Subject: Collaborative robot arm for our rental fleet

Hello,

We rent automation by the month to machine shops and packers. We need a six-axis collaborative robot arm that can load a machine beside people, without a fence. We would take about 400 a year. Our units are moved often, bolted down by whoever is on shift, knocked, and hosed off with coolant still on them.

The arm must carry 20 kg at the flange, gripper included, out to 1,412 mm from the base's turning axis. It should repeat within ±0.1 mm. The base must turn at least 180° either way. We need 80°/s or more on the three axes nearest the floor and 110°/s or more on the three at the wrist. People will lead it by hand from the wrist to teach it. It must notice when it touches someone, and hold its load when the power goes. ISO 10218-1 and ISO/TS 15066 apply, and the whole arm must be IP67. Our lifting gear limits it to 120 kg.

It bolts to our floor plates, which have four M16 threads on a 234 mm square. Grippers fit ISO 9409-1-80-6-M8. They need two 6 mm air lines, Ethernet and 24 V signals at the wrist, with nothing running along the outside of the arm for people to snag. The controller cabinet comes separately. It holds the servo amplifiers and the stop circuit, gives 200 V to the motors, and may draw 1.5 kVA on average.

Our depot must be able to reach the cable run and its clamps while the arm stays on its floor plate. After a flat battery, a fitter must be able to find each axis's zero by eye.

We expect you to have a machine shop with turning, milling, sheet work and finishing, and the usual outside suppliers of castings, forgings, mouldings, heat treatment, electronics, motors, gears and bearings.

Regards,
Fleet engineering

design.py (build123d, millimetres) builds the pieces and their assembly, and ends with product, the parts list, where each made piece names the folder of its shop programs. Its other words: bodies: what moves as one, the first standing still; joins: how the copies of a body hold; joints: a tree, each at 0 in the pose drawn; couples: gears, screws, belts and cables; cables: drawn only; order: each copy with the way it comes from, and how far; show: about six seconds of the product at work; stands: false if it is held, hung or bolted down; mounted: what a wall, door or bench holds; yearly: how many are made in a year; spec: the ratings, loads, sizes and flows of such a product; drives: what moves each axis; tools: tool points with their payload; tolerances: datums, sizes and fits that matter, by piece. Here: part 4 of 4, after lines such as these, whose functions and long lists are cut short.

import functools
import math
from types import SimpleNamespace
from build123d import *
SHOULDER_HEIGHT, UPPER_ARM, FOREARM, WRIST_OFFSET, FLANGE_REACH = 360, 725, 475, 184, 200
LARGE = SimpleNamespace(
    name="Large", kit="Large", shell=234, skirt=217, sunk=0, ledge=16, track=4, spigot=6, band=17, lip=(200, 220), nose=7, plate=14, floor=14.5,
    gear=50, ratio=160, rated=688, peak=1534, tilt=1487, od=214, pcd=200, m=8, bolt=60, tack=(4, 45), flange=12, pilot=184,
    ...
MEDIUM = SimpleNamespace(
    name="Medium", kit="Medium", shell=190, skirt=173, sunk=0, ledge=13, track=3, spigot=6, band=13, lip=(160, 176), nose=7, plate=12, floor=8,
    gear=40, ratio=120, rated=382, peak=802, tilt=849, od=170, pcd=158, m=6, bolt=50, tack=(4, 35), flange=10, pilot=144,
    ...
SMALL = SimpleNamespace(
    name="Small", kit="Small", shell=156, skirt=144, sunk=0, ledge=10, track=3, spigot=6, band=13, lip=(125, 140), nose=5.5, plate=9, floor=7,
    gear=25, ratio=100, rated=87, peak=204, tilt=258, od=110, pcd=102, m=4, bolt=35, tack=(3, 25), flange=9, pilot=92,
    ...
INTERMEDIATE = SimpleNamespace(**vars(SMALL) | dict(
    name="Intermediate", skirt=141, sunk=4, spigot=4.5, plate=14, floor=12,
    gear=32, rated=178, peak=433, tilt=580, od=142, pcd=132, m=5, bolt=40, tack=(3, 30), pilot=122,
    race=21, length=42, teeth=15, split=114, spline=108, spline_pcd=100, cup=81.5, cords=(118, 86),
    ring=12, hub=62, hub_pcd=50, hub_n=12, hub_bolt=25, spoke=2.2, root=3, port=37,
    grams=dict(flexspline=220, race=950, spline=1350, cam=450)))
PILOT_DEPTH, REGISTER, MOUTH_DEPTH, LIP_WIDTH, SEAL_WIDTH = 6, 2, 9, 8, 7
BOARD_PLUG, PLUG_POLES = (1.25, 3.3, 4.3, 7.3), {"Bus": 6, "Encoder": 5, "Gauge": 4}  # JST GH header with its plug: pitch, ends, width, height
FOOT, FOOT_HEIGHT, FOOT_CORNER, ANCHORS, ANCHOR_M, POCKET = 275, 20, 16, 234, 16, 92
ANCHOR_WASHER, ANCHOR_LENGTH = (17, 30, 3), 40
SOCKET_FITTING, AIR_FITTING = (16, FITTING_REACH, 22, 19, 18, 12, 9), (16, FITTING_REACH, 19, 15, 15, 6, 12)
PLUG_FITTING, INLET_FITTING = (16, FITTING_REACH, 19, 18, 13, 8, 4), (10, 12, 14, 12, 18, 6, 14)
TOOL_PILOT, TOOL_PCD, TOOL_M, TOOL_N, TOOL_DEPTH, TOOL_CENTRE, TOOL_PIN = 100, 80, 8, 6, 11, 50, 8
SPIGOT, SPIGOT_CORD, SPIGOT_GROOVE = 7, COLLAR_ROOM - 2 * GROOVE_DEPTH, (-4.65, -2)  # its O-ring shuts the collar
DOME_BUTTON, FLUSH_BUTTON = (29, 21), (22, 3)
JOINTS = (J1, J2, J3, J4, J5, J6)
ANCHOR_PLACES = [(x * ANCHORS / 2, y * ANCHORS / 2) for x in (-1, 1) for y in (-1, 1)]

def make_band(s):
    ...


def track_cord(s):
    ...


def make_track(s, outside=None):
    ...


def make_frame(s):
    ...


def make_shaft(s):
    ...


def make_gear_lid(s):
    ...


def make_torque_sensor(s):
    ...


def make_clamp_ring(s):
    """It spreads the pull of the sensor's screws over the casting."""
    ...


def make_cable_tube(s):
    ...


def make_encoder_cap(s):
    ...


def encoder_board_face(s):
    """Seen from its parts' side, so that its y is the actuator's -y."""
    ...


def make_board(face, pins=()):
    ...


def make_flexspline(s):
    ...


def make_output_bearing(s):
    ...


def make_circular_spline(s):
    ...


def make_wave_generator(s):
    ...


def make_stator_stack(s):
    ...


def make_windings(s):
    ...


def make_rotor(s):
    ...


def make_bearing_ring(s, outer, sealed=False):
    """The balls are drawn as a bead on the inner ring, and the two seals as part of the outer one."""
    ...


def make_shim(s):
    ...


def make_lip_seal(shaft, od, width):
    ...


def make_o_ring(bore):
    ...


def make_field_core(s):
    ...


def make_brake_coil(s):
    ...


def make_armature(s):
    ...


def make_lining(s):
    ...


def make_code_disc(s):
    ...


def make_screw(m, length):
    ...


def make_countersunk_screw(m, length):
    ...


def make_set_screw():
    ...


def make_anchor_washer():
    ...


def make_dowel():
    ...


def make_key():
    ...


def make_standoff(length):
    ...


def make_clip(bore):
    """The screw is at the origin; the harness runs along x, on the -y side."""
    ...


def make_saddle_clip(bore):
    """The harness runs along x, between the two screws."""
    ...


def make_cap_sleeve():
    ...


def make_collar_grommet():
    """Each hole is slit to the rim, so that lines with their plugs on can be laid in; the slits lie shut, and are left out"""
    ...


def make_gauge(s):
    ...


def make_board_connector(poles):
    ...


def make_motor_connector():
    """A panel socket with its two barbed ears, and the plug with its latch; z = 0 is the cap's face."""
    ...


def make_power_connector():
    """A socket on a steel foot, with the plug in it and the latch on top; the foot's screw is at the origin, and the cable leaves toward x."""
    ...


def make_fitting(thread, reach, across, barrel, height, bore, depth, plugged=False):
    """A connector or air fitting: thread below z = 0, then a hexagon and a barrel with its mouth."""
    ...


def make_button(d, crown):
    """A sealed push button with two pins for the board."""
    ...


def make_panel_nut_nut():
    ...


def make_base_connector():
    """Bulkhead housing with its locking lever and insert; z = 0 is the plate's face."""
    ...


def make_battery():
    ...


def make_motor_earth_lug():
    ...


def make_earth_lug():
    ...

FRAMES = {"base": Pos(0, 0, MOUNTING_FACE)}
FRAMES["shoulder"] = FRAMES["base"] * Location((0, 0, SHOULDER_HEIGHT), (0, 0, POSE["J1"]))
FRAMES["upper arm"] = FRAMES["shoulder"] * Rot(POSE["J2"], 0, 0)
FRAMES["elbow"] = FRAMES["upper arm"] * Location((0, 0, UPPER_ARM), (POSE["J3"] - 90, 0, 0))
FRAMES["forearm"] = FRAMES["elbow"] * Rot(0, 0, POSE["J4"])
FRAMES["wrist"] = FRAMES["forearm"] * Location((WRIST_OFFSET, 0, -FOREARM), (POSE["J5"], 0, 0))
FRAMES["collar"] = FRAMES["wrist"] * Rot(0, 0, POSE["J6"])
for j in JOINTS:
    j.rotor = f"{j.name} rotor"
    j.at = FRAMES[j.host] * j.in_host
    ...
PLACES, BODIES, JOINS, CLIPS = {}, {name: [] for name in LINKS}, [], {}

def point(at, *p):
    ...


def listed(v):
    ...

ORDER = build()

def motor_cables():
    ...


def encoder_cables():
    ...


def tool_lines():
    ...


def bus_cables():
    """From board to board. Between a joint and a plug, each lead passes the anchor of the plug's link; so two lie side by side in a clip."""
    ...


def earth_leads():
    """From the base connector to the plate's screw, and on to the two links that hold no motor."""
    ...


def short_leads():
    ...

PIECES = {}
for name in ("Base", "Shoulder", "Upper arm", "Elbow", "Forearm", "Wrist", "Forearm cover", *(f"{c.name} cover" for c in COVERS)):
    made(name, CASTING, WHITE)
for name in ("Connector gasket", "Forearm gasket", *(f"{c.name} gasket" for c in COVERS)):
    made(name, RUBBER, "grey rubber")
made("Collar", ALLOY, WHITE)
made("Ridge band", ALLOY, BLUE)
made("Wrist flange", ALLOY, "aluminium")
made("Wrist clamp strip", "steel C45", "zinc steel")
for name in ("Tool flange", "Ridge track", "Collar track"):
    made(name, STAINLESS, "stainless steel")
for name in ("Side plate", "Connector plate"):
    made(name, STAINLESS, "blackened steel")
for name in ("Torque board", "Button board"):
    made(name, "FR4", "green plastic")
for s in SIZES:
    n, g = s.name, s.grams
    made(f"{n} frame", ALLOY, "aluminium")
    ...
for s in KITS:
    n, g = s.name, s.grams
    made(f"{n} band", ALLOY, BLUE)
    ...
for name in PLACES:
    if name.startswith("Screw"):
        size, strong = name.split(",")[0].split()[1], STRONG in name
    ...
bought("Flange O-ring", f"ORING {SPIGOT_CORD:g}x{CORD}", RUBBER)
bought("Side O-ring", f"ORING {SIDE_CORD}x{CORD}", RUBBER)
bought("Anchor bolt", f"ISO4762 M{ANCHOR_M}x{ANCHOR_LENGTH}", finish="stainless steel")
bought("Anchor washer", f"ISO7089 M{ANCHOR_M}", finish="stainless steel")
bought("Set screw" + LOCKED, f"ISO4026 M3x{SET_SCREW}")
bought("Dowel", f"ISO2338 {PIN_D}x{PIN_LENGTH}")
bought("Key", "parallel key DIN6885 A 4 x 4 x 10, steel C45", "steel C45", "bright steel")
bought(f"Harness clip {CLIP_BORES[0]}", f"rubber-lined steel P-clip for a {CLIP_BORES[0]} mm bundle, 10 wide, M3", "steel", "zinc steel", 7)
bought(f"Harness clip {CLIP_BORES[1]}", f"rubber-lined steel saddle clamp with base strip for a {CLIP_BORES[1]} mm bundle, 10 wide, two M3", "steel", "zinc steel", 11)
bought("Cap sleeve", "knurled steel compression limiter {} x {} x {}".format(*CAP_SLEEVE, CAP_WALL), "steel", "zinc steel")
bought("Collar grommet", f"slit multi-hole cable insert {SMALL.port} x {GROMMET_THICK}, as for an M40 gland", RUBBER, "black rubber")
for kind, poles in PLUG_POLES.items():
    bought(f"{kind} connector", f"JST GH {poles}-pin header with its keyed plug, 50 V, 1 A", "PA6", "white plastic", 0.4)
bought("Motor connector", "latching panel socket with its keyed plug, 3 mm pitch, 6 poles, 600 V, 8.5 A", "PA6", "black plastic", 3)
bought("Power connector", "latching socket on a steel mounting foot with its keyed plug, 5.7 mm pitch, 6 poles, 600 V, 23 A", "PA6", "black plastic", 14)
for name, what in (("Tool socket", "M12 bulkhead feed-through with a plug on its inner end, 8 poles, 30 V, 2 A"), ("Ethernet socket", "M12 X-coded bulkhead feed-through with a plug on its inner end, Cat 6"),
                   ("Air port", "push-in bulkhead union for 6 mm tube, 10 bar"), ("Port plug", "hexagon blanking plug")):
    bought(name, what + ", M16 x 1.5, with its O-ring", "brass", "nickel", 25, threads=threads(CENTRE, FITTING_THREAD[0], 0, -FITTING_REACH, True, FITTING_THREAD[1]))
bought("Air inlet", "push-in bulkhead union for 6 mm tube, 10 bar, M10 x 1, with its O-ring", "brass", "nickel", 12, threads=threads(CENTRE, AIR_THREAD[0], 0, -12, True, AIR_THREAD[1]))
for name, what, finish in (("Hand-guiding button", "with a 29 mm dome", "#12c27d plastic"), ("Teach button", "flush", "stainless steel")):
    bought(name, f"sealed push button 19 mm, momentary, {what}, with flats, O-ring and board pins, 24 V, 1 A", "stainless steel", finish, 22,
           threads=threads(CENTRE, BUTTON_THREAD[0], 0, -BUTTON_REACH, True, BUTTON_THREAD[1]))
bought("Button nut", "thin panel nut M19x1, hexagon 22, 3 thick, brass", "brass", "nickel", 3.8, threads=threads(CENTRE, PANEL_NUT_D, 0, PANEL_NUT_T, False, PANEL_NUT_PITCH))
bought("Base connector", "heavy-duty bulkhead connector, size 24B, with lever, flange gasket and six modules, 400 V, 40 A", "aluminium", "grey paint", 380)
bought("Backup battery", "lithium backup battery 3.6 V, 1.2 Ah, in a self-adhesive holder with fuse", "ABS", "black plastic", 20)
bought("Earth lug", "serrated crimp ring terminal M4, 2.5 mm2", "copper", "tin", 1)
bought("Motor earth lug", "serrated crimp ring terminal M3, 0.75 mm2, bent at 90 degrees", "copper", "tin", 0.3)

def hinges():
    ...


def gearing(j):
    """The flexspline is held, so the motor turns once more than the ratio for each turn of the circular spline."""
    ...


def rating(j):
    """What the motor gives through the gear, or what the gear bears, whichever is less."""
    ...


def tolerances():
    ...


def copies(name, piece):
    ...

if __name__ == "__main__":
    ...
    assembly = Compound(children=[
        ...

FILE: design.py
        *copies("Large wave generator", make_wave_generator(LARGE)),  # Large wave generator
        *copies("Large frame O-ring", make_o_ring(LARGE.cords[0])),  # Large frame O-ring
        *copies("Large lid O-ring", make_o_ring(LARGE.cords[1])),  # Large lid O-ring
        *copies("Large track O-ring", make_o_ring(track_cord(LARGE))),  # Large track O-ring
        *copies("Large band", make_band(LARGE)),  # Large band
        *copies("Large track", make_track(LARGE, LARGE.shell)),  # Large track
        *copies("Large encoder cap", make_encoder_cap(LARGE)),  # Large encoder cap
        *copies("Large encoder board", make_board(encoder_board_face(LARGE))),  # Large encoder board
        *copies("Large stator stack", make_stator_stack(LARGE)),  # Large stator stack
        *copies("Large stator windings", make_windings(LARGE)),  # Large stator windings
        *copies("Large rotor", make_rotor(LARGE)),  # Large rotor
        *copies("Large bearing outer ring", make_bearing_ring(LARGE, outer=True)),  # Large bearing outer ring
        *copies("Large bearing inner ring", make_bearing_ring(LARGE, outer=False)),  # Large bearing inner ring
        *copies("Large sealed bearing outer ring", make_bearing_ring(LARGE, outer=True, sealed=True)),  # Large sealed bearing outer ring
        *copies("Large sealed bearing inner ring", make_bearing_ring(LARGE, outer=False)),  # Large sealed bearing inner ring
        *copies("Large shim", make_shim(LARGE)),  # Large shim
        *copies("Large oil seal", make_lip_seal(LARGE.journal, *LARGE.oil_seal)),  # Large oil seal
        *copies("Large tube seal", make_lip_seal(LARGE.sleeve, LARGE.cam_seal, SEAL_WIDTH)),  # Large tube seal
        *copies("Large joint seal", make_lip_seal(*LARGE.lip, LIP_WIDTH)),  # Large joint seal
        *copies("Large brake field core", make_field_core(LARGE)),  # Large brake field core
        *copies("Large brake coil", make_brake_coil(LARGE)),  # Large brake coil
        *copies("Large brake armature", make_armature(LARGE)),  # Large brake armature
        *copies("Large brake lining", make_lining(LARGE)),  # Large brake lining
        *copies("Large code disc", make_code_disc(LARGE)),  # Large code disc
        *copies("Medium frame", make_frame(MEDIUM)),  # Medium frame
        *copies("Medium motor shaft", make_shaft(MEDIUM)),  # Medium motor shaft
        *copies("Medium gear lid", make_gear_lid(MEDIUM)),  # Medium gear lid
        *copies("Medium torque sensor", make_torque_sensor(MEDIUM)),  # Medium torque sensor
        *copies("Medium clamp ring", make_clamp_ring(MEDIUM)),  # Medium clamp ring
        *copies("Medium cable tube", make_cable_tube(MEDIUM)),  # Medium cable tube
        *copies("Medium flexspline", make_flexspline(MEDIUM)),  # Medium flexspline
        *copies("Medium output bearing", make_output_bearing(MEDIUM)),  # Medium output bearing
        *copies("Medium circular spline", make_circular_spline(MEDIUM)),  # Medium circular spline
        *copies("Medium wave generator", make_wave_generator(MEDIUM)),  # Medium wave generator
        *copies("Medium frame O-ring", make_o_ring(MEDIUM.cords[0])),  # Medium frame O-ring
        *copies("Medium lid O-ring", make_o_ring(MEDIUM.cords[1])),  # Medium lid O-ring
        *copies("Medium track O-ring", make_o_ring(track_cord(MEDIUM))),  # Medium track O-ring
        *copies("Medium band", make_band(MEDIUM)),  # Medium band
        *copies("Medium track", make_track(MEDIUM, MEDIUM.shell)),  # Medium track
        *copies("Medium encoder cap", make_encoder_cap(MEDIUM)),  # Medium encoder cap
        *copies("Medium encoder board", make_board(encoder_board_face(MEDIUM))),  # Medium encoder board
        *copies("Medium stator stack", make_stator_stack(MEDIUM)),  # Medium stator stack
        *copies("Medium stator windings", make_windings(MEDIUM)),  # Medium stator windings
        *copies("Medium rotor", make_rotor(MEDIUM)),  # Medium rotor
        *copies("Medium bearing outer ring", make_bearing_ring(MEDIUM, outer=True)),  # Medium bearing outer ring
        *copies("Medium bearing inner ring", make_bearing_ring(MEDIUM, outer=False)),  # Medium bearing inner ring
        *copies("Medium sealed bearing outer ring", make_bearing_ring(MEDIUM, outer=True, sealed=True)),  # Medium sealed bearing outer ring
        *copies("Medium sealed bearing inner ring", make_bearing_ring(MEDIUM, outer=False)),  # Medium sealed bearing inner ring
        *copies("Medium shim", make_shim(MEDIUM)),  # Medium shim
        *copies("Medium oil seal", make_lip_seal(MEDIUM.journal, *MEDIUM.oil_seal)),  # Medium oil seal
        *copies("Medium tube seal", make_lip_seal(MEDIUM.sleeve, MEDIUM.cam_seal, SEAL_WIDTH)),  # Medium tube seal
        *copies("Medium joint seal", make_lip_seal(*MEDIUM.lip, LIP_WIDTH)),  # Medium joint seal
        *copies("Medium brake field core", make_field_core(MEDIUM)),  # Medium brake field core
        *copies("Medium brake coil", make_brake_coil(MEDIUM)),  # Medium brake coil
        *copies("Medium brake armature", make_armature(MEDIUM)),  # Medium brake armature
        *copies("Medium brake lining", make_lining(MEDIUM)),  # Medium brake lining
        *copies("Medium code disc", make_code_disc(MEDIUM)),  # Medium code disc
        *copies("Intermediate frame", make_frame(INTERMEDIATE)),  # Intermediate frame
        *copies("Intermediate motor shaft", make_shaft(INTERMEDIATE)),  # Intermediate motor shaft
        *copies("Intermediate gear lid", make_gear_lid(INTERMEDIATE)),  # Intermediate gear lid
        *copies("Intermediate torque sensor", make_torque_sensor(INTERMEDIATE)),  # Intermediate torque sensor
        *copies("Intermediate clamp ring", make_clamp_ring(INTERMEDIATE)),  # Intermediate clamp ring
        *copies("Intermediate cable tube", make_cable_tube(INTERMEDIATE)),  # Intermediate cable tube
        *copies("Intermediate flexspline", make_flexspline(INTERMEDIATE)),  # Intermediate flexspline
        *copies("Intermediate output bearing", make_output_bearing(INTERMEDIATE)),  # Intermediate output bearing
        *copies("Intermediate circular spline", make_circular_spline(INTERMEDIATE)),  # Intermediate circular spline
        *copies("Intermediate wave generator", make_wave_generator(INTERMEDIATE)),  # Intermediate wave generator
        *copies("Intermediate frame O-ring", make_o_ring(INTERMEDIATE.cords[0])),  # Intermediate frame O-ring
        *copies("Intermediate lid O-ring", make_o_ring(INTERMEDIATE.cords[1])),  # Intermediate lid O-ring
        *copies("Intermediate track O-ring", make_o_ring(track_cord(INTERMEDIATE))),  # Intermediate track O-ring
        *copies("Small frame", make_frame(SMALL)),  # Small frame
        *copies("Small motor shaft", make_shaft(SMALL)),  # Small motor shaft
        *copies("Small gear lid", make_gear_lid(SMALL)),  # Small gear lid
        *copies("Small torque sensor", make_torque_sensor(SMALL)),  # Small torque sensor
        *copies("Small clamp ring", make_clamp_ring(SMALL)),  # Small clamp ring
        *copies("Small cable tube", make_cable_tube(SMALL)),  # Small cable tube
        *copies("Small flexspline", make_flexspline(SMALL)),  # Small flexspline
        *copies("Small output bearing", make_output_bearing(SMALL)),  # Small output bearing
        *copies("Small circular spline", make_circular_spline(SMALL)),  # Small circular spline
        *copies("Small wave generator", make_wave_generator(SMALL)),  # Small wave generator
        *copies("Small frame O-ring", make_o_ring(SMALL.cords[0])),  # Small frame O-ring
        *copies("Small lid O-ring", make_o_ring(SMALL.cords[1])),  # Small lid O-ring
        *copies("Small band", make_band(SMALL)),  # Small band
        *copies("Small track", make_track(SMALL, SMALL.shell)),  # Small track
        *copies("Small encoder cap", make_encoder_cap(SMALL)),  # Small encoder cap
        *copies("Small encoder board", make_board(encoder_board_face(SMALL))),  # Small encoder board
        *copies("Small stator stack", make_stator_stack(SMALL)),  # Small stator stack
        *copies("Small stator windings", make_windings(SMALL)),  # Small stator windings
        *copies("Small rotor", make_rotor(SMALL)),  # Small rotor
        *copies("Small bearing outer ring", make_bearing_ring(SMALL, outer=True)),  # Small bearing outer ring
        *copies("Small bearing inner ring", make_bearing_ring(SMALL, outer=False)),  # Small bearing inner ring
        *copies("Small sealed bearing outer ring", make_bearing_ring(SMALL, outer=True, sealed=True)),  # Small sealed bearing outer ring
        *copies("Small sealed bearing inner ring", make_bearing_ring(SMALL, outer=False)),  # Small sealed bearing inner ring
        *copies("Small shim", make_shim(SMALL)),  # Small shim
        *copies("Small oil seal", make_lip_seal(SMALL.journal, *SMALL.oil_seal)),  # Small oil seal
        *copies("Small tube seal", make_lip_seal(SMALL.sleeve, SMALL.cam_seal, SEAL_WIDTH)),  # Small tube seal
        *copies("Small joint seal", make_lip_seal(*SMALL.lip, LIP_WIDTH)),  # Small joint seal
        *copies("Small brake field core", make_field_core(SMALL)),  # Small brake field core
        *copies("Small brake coil", make_brake_coil(SMALL)),  # Small brake coil
        *copies("Small brake armature", make_armature(SMALL)),  # Small brake armature
        *copies("Small brake lining", make_lining(SMALL)),  # Small brake lining
        *copies("Small code disc", make_code_disc(SMALL)),  # Small code disc
        *copies("Strain gauge 10", make_gauge(LARGE)),  # Strain gauge 10
        *copies("Strain gauge 6.5", make_gauge(MEDIUM)),  # Strain gauge 6.5
        *copies("Strain gauge 3.5", make_gauge(SMALL)),  # Strain gauge 3.5
        *copies("Bus connector", make_board_connector(PLUG_POLES["Bus"])),  # Bus connector
        *copies("Encoder connector", make_board_connector(PLUG_POLES["Encoder"])),  # Encoder connector
        *copies("Gauge connector", make_board_connector(PLUG_POLES["Gauge"])),  # Gauge connector
        *copies("Motor connector", make_motor_connector()),  # Motor connector
        *copies("Power connector", make_power_connector()),  # Power connector
        *copies("Tool socket", make_fitting(*SOCKET_FITTING, plugged=True)),  # Tool socket
        *copies("Ethernet socket", make_fitting(*SOCKET_FITTING, plugged=True)),  # Ethernet socket
        *copies("Air port", make_fitting(*AIR_FITTING)),  # Air port
        *copies("Port plug", make_fitting(*PLUG_FITTING)),  # Port plug
        *copies("Air inlet", make_fitting(*INLET_FITTING)),  # Air inlet
        *copies("Hand-guiding button", make_button(*DOME_BUTTON)),  # Hand-guiding button
        *copies("Teach button", make_button(*FLUSH_BUTTON)),  # Teach button
        *copies("Button nut", make_panel_nut_nut()),  # Button nut
        *copies("Base connector", make_base_connector()),  # Base connector
        *copies("Backup battery", make_battery()),  # Backup battery
        *copies("Earth lug", make_earth_lug()),  # Earth lug
        *copies("Motor earth lug", make_motor_earth_lug()),  # Motor earth lug
        *copies("Flange O-ring", make_o_ring(SPIGOT_CORD)),  # Flange O-ring
        *copies("Harness clip 20", make_clip(20)),  # Harness clip 20
        *copies("Harness clip 25", make_saddle_clip(25)),  # Harness clip 25
        *copies("Collar grommet", make_collar_grommet()),  # Collar grommet
        *copies("Cap sleeve", make_cap_sleeve()),  # Cap sleeve
        *copies("Key", make_key()),  # Key
        *copies("Dowel", make_dowel()),  # Dowel
        *copies("Set screw, thread lock", make_set_screw()),  # Set screw, thread lock
        *copies("Anchor washer", make_anchor_washer()),  # Anchor washer
        *copies("Anchor bolt", make_screw(ANCHOR_M, ANCHOR_LENGTH)),  # Anchor bolt
        *copies("Standoff 5", make_standoff(5)),  # Standoff 5
        *copies("Standoff 10", make_standoff(10)),  # Standoff 10
        *copies("Standoff 15", make_standoff(15)),  # Standoff 15
        *copies("Standoff 30", make_standoff(30)),  # Standoff 30
        *copies("Countersunk screw M2.5x8", make_countersunk_screw(2.5, 8)),  # Countersunk screw M2.5x8
        *copies("Countersunk screw M3x8", make_countersunk_screw(3, 8)),  # Countersunk screw M3x8
        *copies("Countersunk screw M3x10", make_countersunk_screw(3, 10)),  # Countersunk screw M3x10
        *copies("Screw M3x6", make_screw(3, 6)),  # Screw M3x6
        *copies("Screw M3x6, thread lock", make_screw(3, 6)),  # Screw M3x6, thread lock
        *copies("Screw M3x8, thread lock", make_screw(3, 8)),  # Screw M3x8, thread lock
        *copies("Screw M3x16", make_screw(3, 16)),  # Screw M3x16
        *copies("Screw M3x20", make_screw(3, 20)),  # Screw M3x20
        *copies("Screw M3x25", make_screw(3, 25)),  # Screw M3x25
        *copies("Screw M3x30", make_screw(3, 30)),  # Screw M3x30
        *copies("Screw M4x6, thread lock", make_screw(4, 6)),  # Screw M4x6, thread lock
        *copies("Screw M4x8, thread lock", make_screw(4, 8)),  # Screw M4x8, thread lock
        *copies("Screw M4x12", make_screw(4, 12)),  # Screw M4x12
        *copies("Screw M4x14, thread lock", make_screw(4, 14)),  # Screw M4x14, thread lock
        *copies("Screw M4x20", make_screw(4, 20)),  # Screw M4x20
        *copies("Screw M4x20, class 12.9", make_screw(4, 20)),  # Screw M4x20, class 12.9
        *copies("Screw M4x20, class 12.9, thread lock", make_screw(4, 20)),  # Screw M4x20, class 12.9, thread lock
        *copies("Screw M4x35", make_screw(4, 35)),  # Screw M4x35
        *copies("Screw M4x45", make_screw(4, 45)),  # Screw M4x45
        *copies("Screw M5x20, class 12.9", make_screw(5, 20)),  # Screw M5x20, class 12.9
        *copies("Screw M5x20", make_screw(5, 20)),  # Screw M5x20
        *copies("Screw M5x25, class 12.9", make_screw(5, 25)),  # Screw M5x25, class 12.9
        *copies("Screw M5x40", make_screw(5, 40)),  # Screw M5x40
        *copies("Screw M6x25, class 12.9", make_screw(6, 25)),  # Screw M6x25, class 12.9
        *copies("Screw M6x50", make_screw(6, 50)),  # Screw M6x50
        *copies("Screw M8x30, class 12.9", make_screw(8, 30)),  # Screw M8x30, class 12.9
        *copies("Screw M8x60", make_screw(8, 60)),  # Screw M8x60
    ])

product = {
    "name": "Six-axis collaborative robot arm, 20 kg",
    "yearly": 400,
    "pieces": PIECES,
    "bodies": BODIES,
    # Shaft seals have their maker's oversize, and keys a tight keyway; both are drawn at the size of their seats
    # Each connector is a socket with a latching plug in it, drawn as one piece
    "joins": JOINS,
    "joints": list(hinges()),
    # The wave generators are oval and the splines have teeth; both are drawn round
    "couples": [gearing(j) for j in JOINTS],
    "drives": [rating(j) for j in JOINTS],
    "tools": [{"on": "Tool flange-1", "at": listed(point(FRAMES["collar"], 0, 0, -FLANGE_REACH)), "payload_kg": 20}],
    # The cabinet holds the servo amplifiers, the supplies and the two-channel stop circuit; all of it enters at the base connector.
    #   200 V three-phase, one amplifier an axis, by the orange motor cables to the connector on each encoder cap, and on by three phase leads
    #     through the brake's notch to the windings: J1 and J2 6 A (peak 16.8) and J3 3.8 A (10.6) on 23 A contacts, J4 to J6 1.6 A (4.5) on 8.5 A.
    #   24 V, 0.5 A a brake, one output an axis: a pair in the same cable and connector, then the red and the blue lead to the coil.
    #   5 V, 0.1 A an encoder, and 3.6 V, 6 uA from the backup battery: each encoder has a black cable and an RS-485 pair of its own to its
    #     amplifier, which reads it at 16 kHz. The battery's leads join them in the base connector. The code discs are magnets, and have no lead.
    #   5 V, 0.7 A (5.25 at the base connector, 4.8 at the far end) and two RS-485 pairs, one for each safety channel: the black bus, chained
    #     through the six torque boards, with a spur to the button board. Each channel has its own bridge of four gauges, by a white lead.
    #   24 V, 1.5 A and tool I/O: the grey cable to the tool socket. Ethernet: the thick green cable. Air, 6 bar: the two blue hoses.
    #   Earth: a core in each motor cable, then a green lead to a serrated lug on that motor's bare frame, which is bolted to an unpainted ledge
    #     of its link. A green core of 1.5 mm2 runs to serrated lugs on the connector plate, in the shoulder and in the elbow. The collar holds
    #     only 24 V. The cabinet's breaker and fuses protect each rail, and the battery has a fuse of its own.
    #   The emergency stop on the pendant takes away the amplifiers' power and the brakes' 24 V, so that the brakes close.
    # The cables are loose, finely stranded cores in greased braid. Each link anchors them, with a clip or the collar's grommet, and they twist only
    # between two anchors: 0.62 m for J1, 0.52 for J2, 0.9 for J3, 0.6 for J4, 0.55 for J5 and 0.63 for J6, which is 360 degrees a metre at most.
    # No plug lies within such a length. Ties hold each branch to the loom where it leaves it; they are left out
    "cables": motor_cables() + encoder_cables() + tool_lines() + bus_cables() + earth_leads() + short_leads(),
    "order": ORDER,
    "stands": False,
    "mounted": ["Base-1", *(f"Anchor bolt-{k + 1}" for k in range(len(ANCHOR_PLACES)))],
    "show": [{"move": {"J2": 16, "J3": 6, "J5": -22}, "seconds": 0.7},
             {"move": {"J1": 60, "J2": -15, "J3": -10, "J5": 25, "J6": 110}, "seconds": 1.2},
             {"move": {"J1": 110, "J2": 18, "J3": 0, "J5": -18, "J6": 205}, "seconds": 1.1},
             {"move": {"J1": 45, "J2": -25, "J3": -35, "J4": 90, "J5": -80, "J6": -20}, "seconds": 1.7},
             {"move": {"J1": 0, "J2": 0, "J3": 0, "J4": 0, "J5": 0, "J6": 0}, "seconds": 1.3}],
    "spec": {"grams": 97500, "volts": 200, "watts": 1500, "ip": 67, "mates": [["Tool flange-1", f"PCD {TOOL_PCD}"]]},
    "tolerances": tolerances(),
}
